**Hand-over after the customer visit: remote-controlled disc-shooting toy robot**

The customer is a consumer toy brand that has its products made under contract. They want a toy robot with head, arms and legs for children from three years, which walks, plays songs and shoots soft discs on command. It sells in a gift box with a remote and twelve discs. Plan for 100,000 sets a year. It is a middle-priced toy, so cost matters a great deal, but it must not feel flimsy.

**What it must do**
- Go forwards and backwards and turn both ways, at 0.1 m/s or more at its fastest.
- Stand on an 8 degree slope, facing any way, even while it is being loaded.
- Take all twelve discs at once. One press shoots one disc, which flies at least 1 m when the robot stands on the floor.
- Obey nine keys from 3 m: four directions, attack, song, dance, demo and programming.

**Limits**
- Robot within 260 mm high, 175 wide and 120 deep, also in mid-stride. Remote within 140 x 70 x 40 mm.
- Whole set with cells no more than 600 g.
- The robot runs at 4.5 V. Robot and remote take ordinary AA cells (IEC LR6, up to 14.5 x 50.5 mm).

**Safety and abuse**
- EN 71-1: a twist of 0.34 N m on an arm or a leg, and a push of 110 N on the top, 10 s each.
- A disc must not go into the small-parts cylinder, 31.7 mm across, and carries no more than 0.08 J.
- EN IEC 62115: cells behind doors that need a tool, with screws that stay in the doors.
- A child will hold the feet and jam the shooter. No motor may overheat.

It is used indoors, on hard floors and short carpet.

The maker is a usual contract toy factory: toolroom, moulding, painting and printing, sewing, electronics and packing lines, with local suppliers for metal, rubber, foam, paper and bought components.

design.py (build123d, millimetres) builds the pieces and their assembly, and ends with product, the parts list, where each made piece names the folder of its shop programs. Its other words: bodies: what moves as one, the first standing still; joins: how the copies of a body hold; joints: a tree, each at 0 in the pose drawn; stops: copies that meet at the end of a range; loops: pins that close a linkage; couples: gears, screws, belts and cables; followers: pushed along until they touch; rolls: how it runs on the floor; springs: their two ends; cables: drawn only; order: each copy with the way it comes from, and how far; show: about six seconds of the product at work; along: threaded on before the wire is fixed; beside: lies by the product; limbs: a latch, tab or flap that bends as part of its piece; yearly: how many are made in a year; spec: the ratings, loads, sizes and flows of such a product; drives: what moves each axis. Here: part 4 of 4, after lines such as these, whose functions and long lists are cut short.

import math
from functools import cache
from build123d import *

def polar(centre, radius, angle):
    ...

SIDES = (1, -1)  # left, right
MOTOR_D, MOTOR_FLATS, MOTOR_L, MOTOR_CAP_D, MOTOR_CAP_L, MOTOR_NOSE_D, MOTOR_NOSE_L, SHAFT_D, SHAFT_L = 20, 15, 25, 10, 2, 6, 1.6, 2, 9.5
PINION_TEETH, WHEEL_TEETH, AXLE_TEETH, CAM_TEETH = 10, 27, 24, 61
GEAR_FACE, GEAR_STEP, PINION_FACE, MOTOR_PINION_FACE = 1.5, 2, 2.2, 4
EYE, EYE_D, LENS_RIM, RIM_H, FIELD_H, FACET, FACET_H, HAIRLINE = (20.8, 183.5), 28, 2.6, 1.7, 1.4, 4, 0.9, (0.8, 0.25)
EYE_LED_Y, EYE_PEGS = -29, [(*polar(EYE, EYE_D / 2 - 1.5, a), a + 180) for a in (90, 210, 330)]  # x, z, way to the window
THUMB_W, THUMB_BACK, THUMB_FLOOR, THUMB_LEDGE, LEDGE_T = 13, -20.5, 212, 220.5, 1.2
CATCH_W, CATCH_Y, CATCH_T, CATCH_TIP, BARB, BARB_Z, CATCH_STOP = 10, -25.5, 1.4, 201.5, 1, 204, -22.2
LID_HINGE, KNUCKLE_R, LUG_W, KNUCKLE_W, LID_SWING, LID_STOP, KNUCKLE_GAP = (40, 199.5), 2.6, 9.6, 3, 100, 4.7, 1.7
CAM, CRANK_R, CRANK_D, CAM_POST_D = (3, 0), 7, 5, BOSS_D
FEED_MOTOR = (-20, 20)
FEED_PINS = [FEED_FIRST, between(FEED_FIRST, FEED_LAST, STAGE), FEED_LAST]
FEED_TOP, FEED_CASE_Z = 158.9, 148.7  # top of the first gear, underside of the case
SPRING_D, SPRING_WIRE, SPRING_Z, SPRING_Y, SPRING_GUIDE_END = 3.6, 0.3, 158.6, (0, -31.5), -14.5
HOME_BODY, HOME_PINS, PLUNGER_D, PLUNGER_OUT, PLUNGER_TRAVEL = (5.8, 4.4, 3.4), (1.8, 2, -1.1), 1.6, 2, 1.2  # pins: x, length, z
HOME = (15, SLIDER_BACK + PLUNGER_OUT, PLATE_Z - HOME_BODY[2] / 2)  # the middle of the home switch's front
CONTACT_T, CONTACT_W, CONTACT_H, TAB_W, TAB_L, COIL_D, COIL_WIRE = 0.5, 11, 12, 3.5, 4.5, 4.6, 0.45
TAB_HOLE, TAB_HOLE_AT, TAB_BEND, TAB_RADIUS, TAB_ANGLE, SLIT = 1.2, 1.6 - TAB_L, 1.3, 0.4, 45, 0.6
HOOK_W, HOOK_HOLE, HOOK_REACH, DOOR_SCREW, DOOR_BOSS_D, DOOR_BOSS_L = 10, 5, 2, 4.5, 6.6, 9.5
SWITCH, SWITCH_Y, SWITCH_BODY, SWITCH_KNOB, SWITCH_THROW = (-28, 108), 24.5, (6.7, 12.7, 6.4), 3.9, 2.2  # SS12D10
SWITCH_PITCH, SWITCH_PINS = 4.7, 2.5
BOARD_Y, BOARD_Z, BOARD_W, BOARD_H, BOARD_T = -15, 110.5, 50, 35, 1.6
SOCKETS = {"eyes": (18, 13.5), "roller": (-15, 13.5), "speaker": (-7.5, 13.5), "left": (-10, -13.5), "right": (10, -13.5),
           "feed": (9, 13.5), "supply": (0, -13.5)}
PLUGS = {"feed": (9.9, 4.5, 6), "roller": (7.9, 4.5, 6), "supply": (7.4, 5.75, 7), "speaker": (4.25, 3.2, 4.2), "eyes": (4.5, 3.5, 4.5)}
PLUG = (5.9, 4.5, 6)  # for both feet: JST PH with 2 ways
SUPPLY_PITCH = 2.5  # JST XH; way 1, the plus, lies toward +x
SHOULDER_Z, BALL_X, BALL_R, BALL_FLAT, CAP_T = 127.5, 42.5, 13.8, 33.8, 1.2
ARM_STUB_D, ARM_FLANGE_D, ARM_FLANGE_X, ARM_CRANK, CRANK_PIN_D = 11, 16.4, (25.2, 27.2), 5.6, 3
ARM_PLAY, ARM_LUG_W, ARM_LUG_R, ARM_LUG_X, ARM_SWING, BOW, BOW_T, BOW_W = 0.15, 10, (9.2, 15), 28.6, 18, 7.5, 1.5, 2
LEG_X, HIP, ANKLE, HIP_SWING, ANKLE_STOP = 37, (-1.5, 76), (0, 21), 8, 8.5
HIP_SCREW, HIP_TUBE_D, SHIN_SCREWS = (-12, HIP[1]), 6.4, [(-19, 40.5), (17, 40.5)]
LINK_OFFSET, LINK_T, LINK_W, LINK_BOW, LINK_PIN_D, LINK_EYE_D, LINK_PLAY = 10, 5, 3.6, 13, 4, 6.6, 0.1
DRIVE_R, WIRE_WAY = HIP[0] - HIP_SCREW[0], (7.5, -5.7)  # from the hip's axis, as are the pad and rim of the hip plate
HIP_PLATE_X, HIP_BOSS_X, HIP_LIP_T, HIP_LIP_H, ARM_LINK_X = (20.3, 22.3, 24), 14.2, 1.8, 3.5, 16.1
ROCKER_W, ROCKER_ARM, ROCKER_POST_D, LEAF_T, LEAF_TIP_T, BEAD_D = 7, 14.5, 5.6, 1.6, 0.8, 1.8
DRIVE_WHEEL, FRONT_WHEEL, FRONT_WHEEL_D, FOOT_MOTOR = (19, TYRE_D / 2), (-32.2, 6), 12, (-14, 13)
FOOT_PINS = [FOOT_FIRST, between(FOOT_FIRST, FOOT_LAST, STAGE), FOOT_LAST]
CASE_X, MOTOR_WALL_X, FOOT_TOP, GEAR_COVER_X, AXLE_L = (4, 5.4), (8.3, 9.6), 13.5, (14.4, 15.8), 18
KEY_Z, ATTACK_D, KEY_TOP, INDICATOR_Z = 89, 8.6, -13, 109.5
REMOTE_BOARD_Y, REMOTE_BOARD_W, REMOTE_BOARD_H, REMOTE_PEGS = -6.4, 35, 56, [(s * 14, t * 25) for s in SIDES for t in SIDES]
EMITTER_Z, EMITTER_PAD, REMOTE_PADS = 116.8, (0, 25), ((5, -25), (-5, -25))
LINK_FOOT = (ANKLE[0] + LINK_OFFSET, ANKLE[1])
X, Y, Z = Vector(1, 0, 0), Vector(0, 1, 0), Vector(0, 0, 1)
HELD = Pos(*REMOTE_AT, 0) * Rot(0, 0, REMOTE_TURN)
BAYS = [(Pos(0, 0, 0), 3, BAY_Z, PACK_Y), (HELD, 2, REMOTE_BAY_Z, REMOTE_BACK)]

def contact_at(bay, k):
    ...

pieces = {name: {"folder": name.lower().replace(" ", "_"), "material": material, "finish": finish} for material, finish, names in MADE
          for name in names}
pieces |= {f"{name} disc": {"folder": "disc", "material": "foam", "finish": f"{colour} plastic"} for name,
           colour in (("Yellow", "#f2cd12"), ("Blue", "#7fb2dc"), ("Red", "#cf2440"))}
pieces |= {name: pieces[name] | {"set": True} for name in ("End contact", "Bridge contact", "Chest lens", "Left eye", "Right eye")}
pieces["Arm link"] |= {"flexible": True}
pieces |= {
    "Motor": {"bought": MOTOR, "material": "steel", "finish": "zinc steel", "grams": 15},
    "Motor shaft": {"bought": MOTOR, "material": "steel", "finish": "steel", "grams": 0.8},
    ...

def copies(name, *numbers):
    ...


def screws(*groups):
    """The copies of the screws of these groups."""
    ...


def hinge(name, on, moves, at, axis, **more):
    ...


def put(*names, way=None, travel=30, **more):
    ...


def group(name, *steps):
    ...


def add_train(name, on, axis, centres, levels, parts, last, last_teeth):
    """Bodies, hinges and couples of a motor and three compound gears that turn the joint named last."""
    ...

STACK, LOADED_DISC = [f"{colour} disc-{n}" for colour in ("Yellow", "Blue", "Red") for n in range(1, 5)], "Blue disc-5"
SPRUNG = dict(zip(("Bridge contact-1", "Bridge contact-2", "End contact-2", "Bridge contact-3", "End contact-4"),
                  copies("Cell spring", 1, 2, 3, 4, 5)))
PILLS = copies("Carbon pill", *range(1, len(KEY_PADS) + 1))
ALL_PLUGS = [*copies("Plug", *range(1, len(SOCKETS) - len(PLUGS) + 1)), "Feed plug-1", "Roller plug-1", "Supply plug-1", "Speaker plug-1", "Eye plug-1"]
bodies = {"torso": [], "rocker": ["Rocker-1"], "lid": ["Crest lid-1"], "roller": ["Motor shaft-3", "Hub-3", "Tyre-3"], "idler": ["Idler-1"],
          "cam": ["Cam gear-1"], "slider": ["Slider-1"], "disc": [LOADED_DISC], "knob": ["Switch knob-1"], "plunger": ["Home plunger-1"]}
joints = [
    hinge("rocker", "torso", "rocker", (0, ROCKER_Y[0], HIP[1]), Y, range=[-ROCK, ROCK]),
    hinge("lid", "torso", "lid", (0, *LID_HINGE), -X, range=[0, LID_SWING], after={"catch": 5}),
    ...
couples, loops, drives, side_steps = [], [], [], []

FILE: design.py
stops = [{"joint": "lid", "at": LID_SWING, "between": ["Crest lid-1", "Head back-1"]},
         {"joint": "lid", "at": 0, "between": ["Crest lid-1", "Face-1"]}]
joins = [
    ["Chest lens-1", "Torso front-1", "stake"], ["Left eye-1", "Face-1", "stake"], ["Right eye-1", "Face-1", "stake"],
    ["Eye light-1", "Left eye-1", "glue"], ["Eye light-2", "Right eye-1", "glue"], ["Speaker-1", "Head back-1", "glue"],
    ["Switch-1", "Torso back-1", "glue"],
    ["Hinge pin-1", "Head back-1", "press"], ["Hub-3", "Motor shaft-3", "press"], ["Tyre-3", "Hub-3", "press"],
    ["Pinion-3", "Motor shaft-4", "press"],
    *([part, "Main board-1", "solder"] for part in ("Chest light-1", "Receiver-1", *ALL_PLUGS)),
    *([upper, lower, "rests"] for lower, upper in zip(STACK, STACK[1:])),
    ["Emitter-1", "Remote board-1", "solder"], ["Indicator-1", "Remote board-1", "solder"],
    *([f"{part}-1", "Remote front-1", "glue"]
      for part in ("Faceplate", "Left upper trim", "Right upper trim", "Left lower trim", "Right lower trim")),
    *([part, "Torso back-1", "stake"] for part in (*copies("End contact", 1, 2), *copies("Bridge contact", 1, 2))),
    *([part, "Remote back-1", "stake"] for part in (*copies("End contact", 3, 4), "Bridge contact-3")),
    *([spring, plate, "solder"] for plate, spring in SPRUNG.items()),
    *(["Key mat-1", pill, "overmould"] for pill in PILLS),
]
add_train("feed", "torso", "z", [FEED_MOTOR, *FEED_PINS], [FEED_TOP - GEAR_STEP * k for k in (0, 0, 1, 2)],
          [["Motor shaft-4", "Pinion-3"], *([gear] for gear in copies("Compound gear", 7, 8, 9)), ["Cam gear-1"]], "feed", CAM_TEETH)

for n, side, s in zip((1, 2), ("left", "right"), SIDES):
    mine = lambda *names: [f"{side.title()} {name}-1" for name in names]
    own = lambda *names: [f"{name}-{n}" for name in names]
    x, out = s * LEG_X, X * s
    gears, pins, wheel_pin = copies("Compound gear", *range(3 * n - 2, 3 * n + 1)), [f"Short pin-{n}", *copies("Pin", 2 * n - 1, 2 * n)], f"Pin-{n + 4}"
    leg, foot, arm, wheel = (f"{side} {part}" for part in ("leg", "foot", "arm", "wheel"))
    bodies |= {
        leg: [*mine("outer leg", "inner leg"), *screws(f"{side} hip", f"{side} shin", f"{side} pivot")],
        foot: [*mine("outer shoe", "inner shoe"), *own("Gear case", "Gear cover", "Motor"), *pins, wheel_pin,
               *screws(f"{side} cover", f"{side} toe", f"{side} shoe")],
        arm: [*mine("arm front", "arm back", "shoulder cap", "hand back", "palm"), *screws(arm)],
        wheel: own("Axle", "Hub", "Tyre", "Axle gear"), f"{side} front wheel": own("Front wheel"), f"{leg} link": own("Leg link"),
        f"{arm} link": own("Arm link"),
    }
    swing = [-HIP_SWING, HIP_SWING]
    joints += [
        hinge(f"{side} hip", "torso", leg, (x, *HIP), X, range=swing, holds_by="load"),  # the driven wheel of its foot swings and holds it
        hinge(f"{side} ankle", leg, foot, (x, *ANKLE), X, range=swing),
        hinge(f"{leg} link", "torso", f"{leg} link", (x, HIP[0] + LINK_OFFSET, HIP[1]), X, range=swing),
        hinge(f"{side} shoulder", "torso", arm, (s * BALL_FLAT, 0, SHOULDER_Z), X, range=[-ARM_SWING, ARM_SWING]),
        hinge(f"{arm} link", leg, f"{arm} link", (s * ARM_LINK_X, *HIP_SCREW), X, range=swing),
        hinge(wheel, foot, wheel, (x, *DRIVE_WHEEL), X),
        hinge(f"{side} front wheel", foot, f"{side} front wheel", (x, *FRONT_WHEEL), X),
    ]
    loops += [
        {"between": [f"{leg} link", foot], "at": [x, *LINK_FOOT], "axis": list(X)},
        {"between": [f"{arm} link", arm], "at": [s * ARM_LINK_X, ARM_CRANK, SHOULDER_Z], "axis": list(X)},
    ]
    stops += [{"joint": f"{side} hip", "at": end, "between": [*mine("inner leg"), *own("Hip plate")]} for end in swing]
    add_train(side, foot, "x", [FOOT_MOTOR, *FOOT_PINS], [x + FOOT_TOP - GEAR_STEP * k for k in (0, 0, 1, 2)],
              [own("Motor shaft", "Pinion"), *([gear] for gear in gears), own("Axle gear")], wheel, AXLE_TEETH)
    # 1.5 mN m x 47 x 0.66 for four meshes
    drives.append({"joint": wheel, "by": own("Motor", "Motor shaft"), "rated": 0.015, "peak": 0.045, "speed": 1090})
    joins += [[*own("Pinion", "Motor shaft"), "press"], [*own("Axle gear", "Axle"), "press"], [*own("Hub", "Axle"), "press"],
              [*own("Tyre", "Hub"), "press"],
              [*mine("hand back", "palm"), "glue"], [*mine("shoulder cap", "arm front"), "glue"]]
    side_steps += [
        group(f"{side} tyre", put(*own("Hub")), put(*own("Tyre"), way=X)),
        group(f"{side} axle", put(*own("Axle")), put(*own("Axle gear"), way=X)),
        group(f"{side} hand", put(*mine("hand back")), put(*mine("palm"), way=-out)),
        group(arm, put(*mine("arm front")), put(f"@{side} hand", way=Y), put(*mine("arm back"), way=Y), put(*screws(arm), way=Y),
              put(*mine("shoulder cap"), way=-Y)),
        group(f"{side} side",
              put(*own("Gear case")), put(*own("Motor", "Motor shaft"), way=-X, travel=40), put(*own("Pinion"), way=X), put(f"@{side} axle", way=X),
              put(*pins, way=X), *(put(gear, way=X) for gear in gears[::-1]), put(*own("Gear cover"), way=X), put(*screws(f"{side} cover"), way=X),
              put(f"@{side} tyre", way=-X), put(*own("Leg link"), way=-X),
              put(*mine("outer shoe"), way=out, travel=45), put(wheel_pin, way=-out), put(*own("Front wheel"), way=-out),
              put(*mine("inner shoe"), way=-out, travel=45),
              put(*screws(f"{side} toe", f"{side} shoe"), way=-out),
              put(*mine("inner leg"), way=-out), put(*own("Hip plate"), way=-out), put(*screws(f"{side} pivot"), way=-out),
              put(*mine("outer leg"), way=out),
              put(*screws(f"{side} hip"), way=out), put(*screws(f"{side} shin"), way=-out), put(*own("Arm link"), way=-out)),
        group(f"{side} ear", put(*mine("ear")), put(*screws(f"{side} ear"), way=-out)),
    ]
loops += [{"between": ["rocker", f"{side} leg"], "type": "slot", "at": [s * ROCKER_ARM, *HIP_SCREW], "axis": list(Y),
           "along": list(Vector(s * DRIVE_R, ROCKER_ARM, 0).normalized())} for side, s in zip(("left", "right"), SIDES)]
drives += [
    {"joint": "roller", "by": ["Motor-3", "Motor shaft-3"], "rated": 0.0005, "peak": 0.0015, "speed": 51600},
    {"joint": "feed", "by": ["Motor-4", "Motor shaft-4"], "rated": 0.035, "peak": 0.11, "speed": 430},
]

BEHIND = (HELD * Pos(Y)).position - HELD.position  # out of the remote's back


def door_path(back, up):
    return [list(-up * (HOOK_REACH + 0.1)), list(back * 20)]


order = [
    *side_steps,
    group("roller", put("Hub-3"), put("Tyre-3", way=-Z)),
    group("feed case", put("Feed case-1"), put("Cam gear-1", way=Z), put(*screws("cam"), way=Z)),
    group("launcher", put("Launcher plate-1"), put("Idler-1", way=Z), put("Magazine-1", way=Z),
          *(put(f"Motor-{n}", f"Motor shaft-{n}", way=Z, travel=65) for n in (3, 4)), put(*screws("motors"), way=Z), put("@roller", way=-Z),
          put("Pinion-3", way=-Z), put("Home switch-1", "Home plunger-1", way=-Z),
          group("slider", put("Slider-1"), put("Return spring-1", way=-Y)), put("@slider", way=-Z), put(*copies("Pin", 7, 8, 9), way=-Z),
          *(put(gear, way=-Z) for gear in copies("Compound gear", 7, 8, 9)), put("@feed case", way=-Z), put(*screws("launcher"), way=Z, travel=65)),
    group("head back", put("Head back-1"), put("Speaker-1", way=-Y, travel=50)),
    group("head", put("Face-1"), put("Left eye-1", "Right eye-1", way=-Y), put(*copies("Eye light", 1, 2), way=Y, travel=40),
          put("@launcher", way=Y, travel=50),
          put("@left ear", "@right ear", way=Y), put("@head back", way=Y, travel=55), put(*screws("head"), way=Y, travel=60),
          put(LOADED_DISC, way=Z, travel=70), put("Crest lid-1", way=Z), put("Hinge pin-1", way=X)),
    group("main board", put("Main board-1"), put("Chest light-1", "Receiver-1", way=-Y), put(*ALL_PLUGS, way=Y)),
    *(group(f"sprung {n}", put(plate), put(spring, way=Z * way)) for n,
      ((plate, spring), way) in enumerate(zip(SPRUNG.items(), (1, -1, 1, 1, -1)), 1)),
    group("torso back", put("Torso back-1"), put("Switch-1", "Switch knob-1", way=-Y, travel=45), put("End contact-1", way=Y),
          *(put(f"@sprung {n}", way=Y) for n in (1, 2, 3))),
    put("Torso front-1"), put("Chest lens-1", way=-Y), put("@main board", way=Y), put(*screws("board"), way=Y), put("Rocker-1", way=Y),
    put(*screws("rocker"), way=Y),
    # The front lies face down in a nest, which carries legs, arms and head until the back is on
    *(put(f"@{side} {part}", way=Y, travel=60) for part in ("side", "arm") for side in ("left", "right")),
    put("@head", way=Y, travel=80), put("@torso back", way=Y, travel=60),
    put(*screws("torso"), way=Y, travel=55), put(*copies("Cell", 1, 2, 3), way=Y), put("Robot door-1", path=door_path(Y, Z)),
    put(*screws("robot door"), way=Y),
    group("remote board", put("Remote board-1"), put("Indicator-1", way=-BEHIND), put("Emitter-1", way=BEHIND)),
    group("remote back", put("Remote back-1"), put("End contact-3", way=BEHIND), *(put(f"@sprung {n}", way=BEHIND) for n in (4, 5))),
    group("keys", put("Key mat-1"), put(*PILLS, way=BEHIND)),
    group("remote", put("Remote front-1"),
          put("Faceplate-1", *(f"{side} {part} trim-1" for side in ("Left", "Right") for part in ("upper", "lower")), way=-BEHIND),
          put("@keys", way=BEHIND), put("@remote board", way=BEHIND), put("@remote back", way=BEHIND), put(*screws("remote"), way=BEHIND),
          put(*copies("Cell", 4, 5), way=BEHIND), put("Remote door-1", path=door_path(BEHIND, -Z)), put(*screws("remote door"), way=BEHIND)),
    put("@remote", way=Z),
    *(put(disc, way=Z) for disc in STACK),
]


def lead(colour, *points, shift=(0, 0, 0)):
    """A wire through (body, x, y, z) or, on the torso, (x, y, z)."""
    on = [p[0] if len(p) == 4 else "torso" for p in points]
    at = [Vector(*tuple(p)[-3:]) + Vector(*shift) for p in points]
    ways = [(at[min(k + 1, len(at) - 1)] - at[max(k - 1, 0)]).normalized() for k in range(len(at))]
    return {"d": 0.9, "finish": f"{colour} plastic",
            "through": [[body, [round(v, 2) for v in p], [round(v, 2) for v in way]] for body, p, way in zip(on, at, ways)]}


def twin(colour, shift, *points):
    return [lead(colour, *points, shift=shift), lead("black", *points, shift=[-v for v in shift])]


def from_plug(name, along=0):
    x, z = SOCKETS[name]
    return (along - x, BOARD_Y + BOARD_T + PLUGS.get(name, PLUG)[2] + 2, BOARD_Z + z)


def tab(bay, k):
    return tuple((contact_at(bay, k) * Pos(0, *polar((-TAB_BEND - 0.3, CONTACT_T / 2), TAB_L - TAB_BEND - 0.3, 180 - TAB_ANGLE))).position)


def foot_leads(side, s):
    x, leg, foot, (y, z) = s * LEG_X, f"{side} leg", f"{side} foot", (HIP[0] + WIRE_WAY[0], HIP[1] + WIRE_WAY[1])
    return twin("red", (0, 0.5, 0), from_plug(side), (s * 9, 1, 92), (s * 7, 5, 80), (s * 10, y, z + 1.5), (s * 15, y, z + 0.1),
                (s * 19, y, z), (s * 23, y, z),
                (leg, s * 28, y + 0.3, z - 0.3), (leg, s * 31, 5.5, 66), (leg, s * 32, 1, 56), (leg, s * 32.5, -7.5, 46), (foot, x - s * 2, -8.6, 37),
                (foot, x - 1, -8, 31), (foot, x - 8, -5.5, 26), (foot, x - 13, -5.5, 23.5), (foot, x - 17.2, -5.3, 20), (foot, x - 17.7, -6, 15.5),
                (foot, x - 17.7, FOOT_MOTOR[0] + MOTOR_CAP_D / 2, FOOT_MOTOR[1]))


def up_the_neck(name, x, y, along=0):
    return from_plug(name, along), (x * 1.3, y + 0.5, 128), (x, y, 135), (x, y, 141)


def home_leads():
    x, length, z = HOME_PINS
    return [lead(colour, *up_the_neck("feed", -1, 3.5, 2), (1, 10, 144), (10, 22, 146.6), (17.5, 26.5, 149), (18, 26.5, 153.5),
                 (HOME[0] + s * (x - 0.5), HOME[1] + HOME_BODY[1] + length, HOME[2] + z), shift=(s * 0.5, 0, 0))
            for colour, s in zip(("white", "black"), SIDES)]


def in_remote(*points):
    return [tuple((HELD * Pos(*p)).position) for p in points]


LED_LEADS_Y, SWITCH_PINS_Y = EYE_LED_Y + 3.5, SWITCH_Y - SWITCH_BODY[2] - SWITCH_PINS
ACROSS = (0.5, 0, 0)
REMOTE_SLACK = (9, -3, 58), (12, -4, 46), (11.5, -4, 36), (7.5, -4, 32.5), (3.5, -4, 36), (3, -2.5, 46), (3.5, -1, 57), (4.3, -1.7, 61.7)
# Rails: 4.5 V from three AA cells, through the slide switch, a 1.5 A resettable fuse and a MOSFET against reversal; 0.5 A walking. The switch is the stop.
# Supply, feed, roller, speaker and eyes each have a plug that fits no other socket; only the two feet have plugs that are alike.
# Foot motors: a DRV8833 double bridge with its own dead time, plugs "left" and "right", through hip plate, leg and shoe. The controller ramps them over 0.5 s.
# Roller and feed motors: a MOSFET and a flyback diode each, plugs "roller" and "feed", through the neck.
# Every motor returns through a 0.2 ohm shunt that the controller reads: over 0.4 A for 1 s is a stall, and that motor stays off until the next key.
# Home switch: on plug "feed". The feed stops when the slider is back on it, so one press is one disc; the roller starts first and stops last.
# Speaker: the bridge output of a voice chip that holds 170 s of songs and speech, plug "speaker".
# Eye lights: a MOSFET, plug "eyes". Chest light and receiver stand on the board.
# Remote: 3 V from two AA cells, through a 0.2 A resettable fuse and a MOSFET against reversal; 60 mA while it sends.
# The cell leads of robot and remote reach their boards while the shells lie apart, and fold into a loop in front of the bay
cables = [
    lead("red", tab(BAYS[0], 0), (-16, 12, 119), (-21, 12.5, 114), (-25.5, 12.5, 112.7), (SWITCH[0], SWITCH_PINS_Y, SWITCH[1] + SWITCH_PITCH)),
    lead("red", (SWITCH[0], SWITCH_PINS_Y, SWITCH[1]), (-25.5, 12.5, 108.3), (-22, 12, 107), (-17, 11.5, 102), (-12, 11.5, 98), (-6.5, 11.5, 100.5),
         (-5.5, 11.5, 108), (-3.5, 11.5, 116), (3.5, 10, 119.5), (10.5, 9, 116), (11.5, 7.5, 107), (6.5, 5, 100), (2, 1, 97.5),
         from_plug("supply", SUPPLY_PITCH / 2)),
    lead("black", tab(BAYS[0], -1), (12, 10, 77), (8, 10.5, 86), (4.5, 10.5, 98), (4, 8, 110), (0, 6, 117), (-7, 4, 117.5), (-11, 4, 111),
         (-9.5, 4, 103), (-5.5, 3, 99), (-2, 0, 97.3), from_plug("supply", -SUPPLY_PITCH / 2)),
    *foot_leads("left", 1), *foot_leads("right", -1),
    *twin("yellow", ACROSS, *up_the_neck("roller", 5.5, 0), (10, 6, 145), (19, 17, 146.8), (25, 21.5, 151), (28, 19, 162), (27, 14, 180),
          (24, 4, 191), (23.5, -3, 194), (24.5, -8.2, 193.8)),
    *twin("blue", ACROSS, *up_the_neck("speaker", 2.5, 3), (6, 10, 144.5), (16, 22, 147.2), (22, 26, 151.7), (25, 25, 162), (22, 25, 173),
          (15, 27, 180), (9.5, 31.8, 181)),
    *twin("orange", ACROSS, *up_the_neck("feed", -2.5, 0, -2), (-7, -4, 144.5), (-22, -13, 146), (-26.8, -14.5, 150.7), (-29.3, -14, 160), (-30, -9, 176),
          (-27, 2, 190), (-23, 10, 192), (-21.3, 15.2, 188.5)),
    *home_leads(),
    *twin("green", ACROSS, *up_the_neck("eyes", -5.5, -3), (-10, -8, 144.7), (-22, -16, 146.7), (-26.7, -17.5, 151.3), (-29.3, -18, 160),
          (-28, -18, 174), (-23, -20.5, 183), (-EYE[0], LED_LEADS_Y, EYE[1])),
    *twin("green", (0, 0, 0.5), (-EYE[0], LED_LEADS_Y, EYE[1]), (-14, -23.5, 185), (0, -24, 186), (14, -24, 185), (EYE[0], LED_LEADS_Y, EYE[1])),
    *(lead(colour, tab(BAYS[1], k), *in_remote(*((-s * u, v, w) for u, v, w in REMOTE_SLACK), (-x, REMOTE_BOARD_Y + BOARD_T, KEY_Z + z)))
      for colour, k, s, (x, z) in zip(("red", "black"), (0, -1), SIDES, REMOTE_PADS)),
]

STEP, CATCH_ROOT = HIP_SWING - 1, (CATCH_Y + THUMB_BACK) / 2
product = {
    "name": "Disc-shooting infrared toy robot",
    "yearly": 100000,
    "pieces": pieces,
    "bodies": bodies,
    "joins": joins,
    "joints": joints,
    "stops": stops,
    "loops": loops,
    "couples": couples,
    "drives": drives,
    "followers": [{"joint": "slider", "between": ["Slider-1", "Cam gear-1"], "toward": -1},
                  {"joint": "home", "between": ["Home plunger-1", "Slider-1"], "toward": 1}],
    "springs": [{"copy": "Return spring-1", "from": ["torso", [CAM[0], SPRING_Y[1], SPRING_Z]], "to": ["slider", [CAM[0], SPRING_Y[0], SPRING_Z]]}],
    "limbs": [{"name": "catch", "of": "Crest lid-1",
               "box": [[-CATCH_W / 2 - 0.2, CATCH_Y - 1.5, CATCH_TIP - 0.5], [CATCH_W / 2 + 0.2, CATCH_ROOT, THUMB_LEDGE + 0.2]],
               "at": [0, CATCH_ROOT, THUMB_LEDGE - LEDGE_T / 2], "axis": list(X), "range": [0, 5]}],
    "rolls": {"along": list(-Y), "wheels": [[f"{side} {wheel}", f"{piece}-{n}"] for n, side in ((1, "left"), (2, "right")) for wheel,
                                            piece in (("wheel", "Tyre"), ("front wheel", "Front wheel"))]},
    "cables": cables,
    "order": order,
    "beside": ["Remote front-1", "Remote back-1", *STACK],
    "show": [
        {"move": {"catch": 5}, "seconds": 0.2}, {"move": {"lid": LID_SWING}, "seconds": 0.6}, {"move": {"lid": 0}, "seconds": 0.5},
        {"move": {"catch": 0}, "seconds": 0.1},
        {"light": True, "seconds": 0.3},
        {"move": {"left hip": -STEP, "roll": 8}, "seconds": 0.5}, {"move": {"left hip": STEP, "roll": 24}, "seconds": 0.7},
        {"move": {"left hip": -STEP, "roll": 40}, "seconds": 0.7},
        {"move": {"left hip": 0, "roll": 48}, "seconds": 0.5},
        {"move": {"feed": 180, "roller": 1440, "idler": -360, "shot": 2 * CRANK_R}, "seconds": 0.7},
        {"move": {"feed": 360, "roller": 2880, "idler": -1440, "shot": 120}, "seconds": 0.7},
    ],
    "spec": {"grams": 518, "volts": 4.5,
             "work": [{"drive": "feed", "by": "motor", "out": "slider", "travel": 2 * CRANK_R, "newtons": 3, "rated": 110}],
             # Abuse tests of EN 71-1, 10 s each: a twist on each limb, and a push on the top, under which the lid's rim settles on the head.
             "loads": [*({"joint": joint, "newton_metres": 0.34} for joint in ("left shoulder", "left hip")),
                       {"on": "Crest lid-1", "newtons": 110, "way": list(-Z)}]},
}
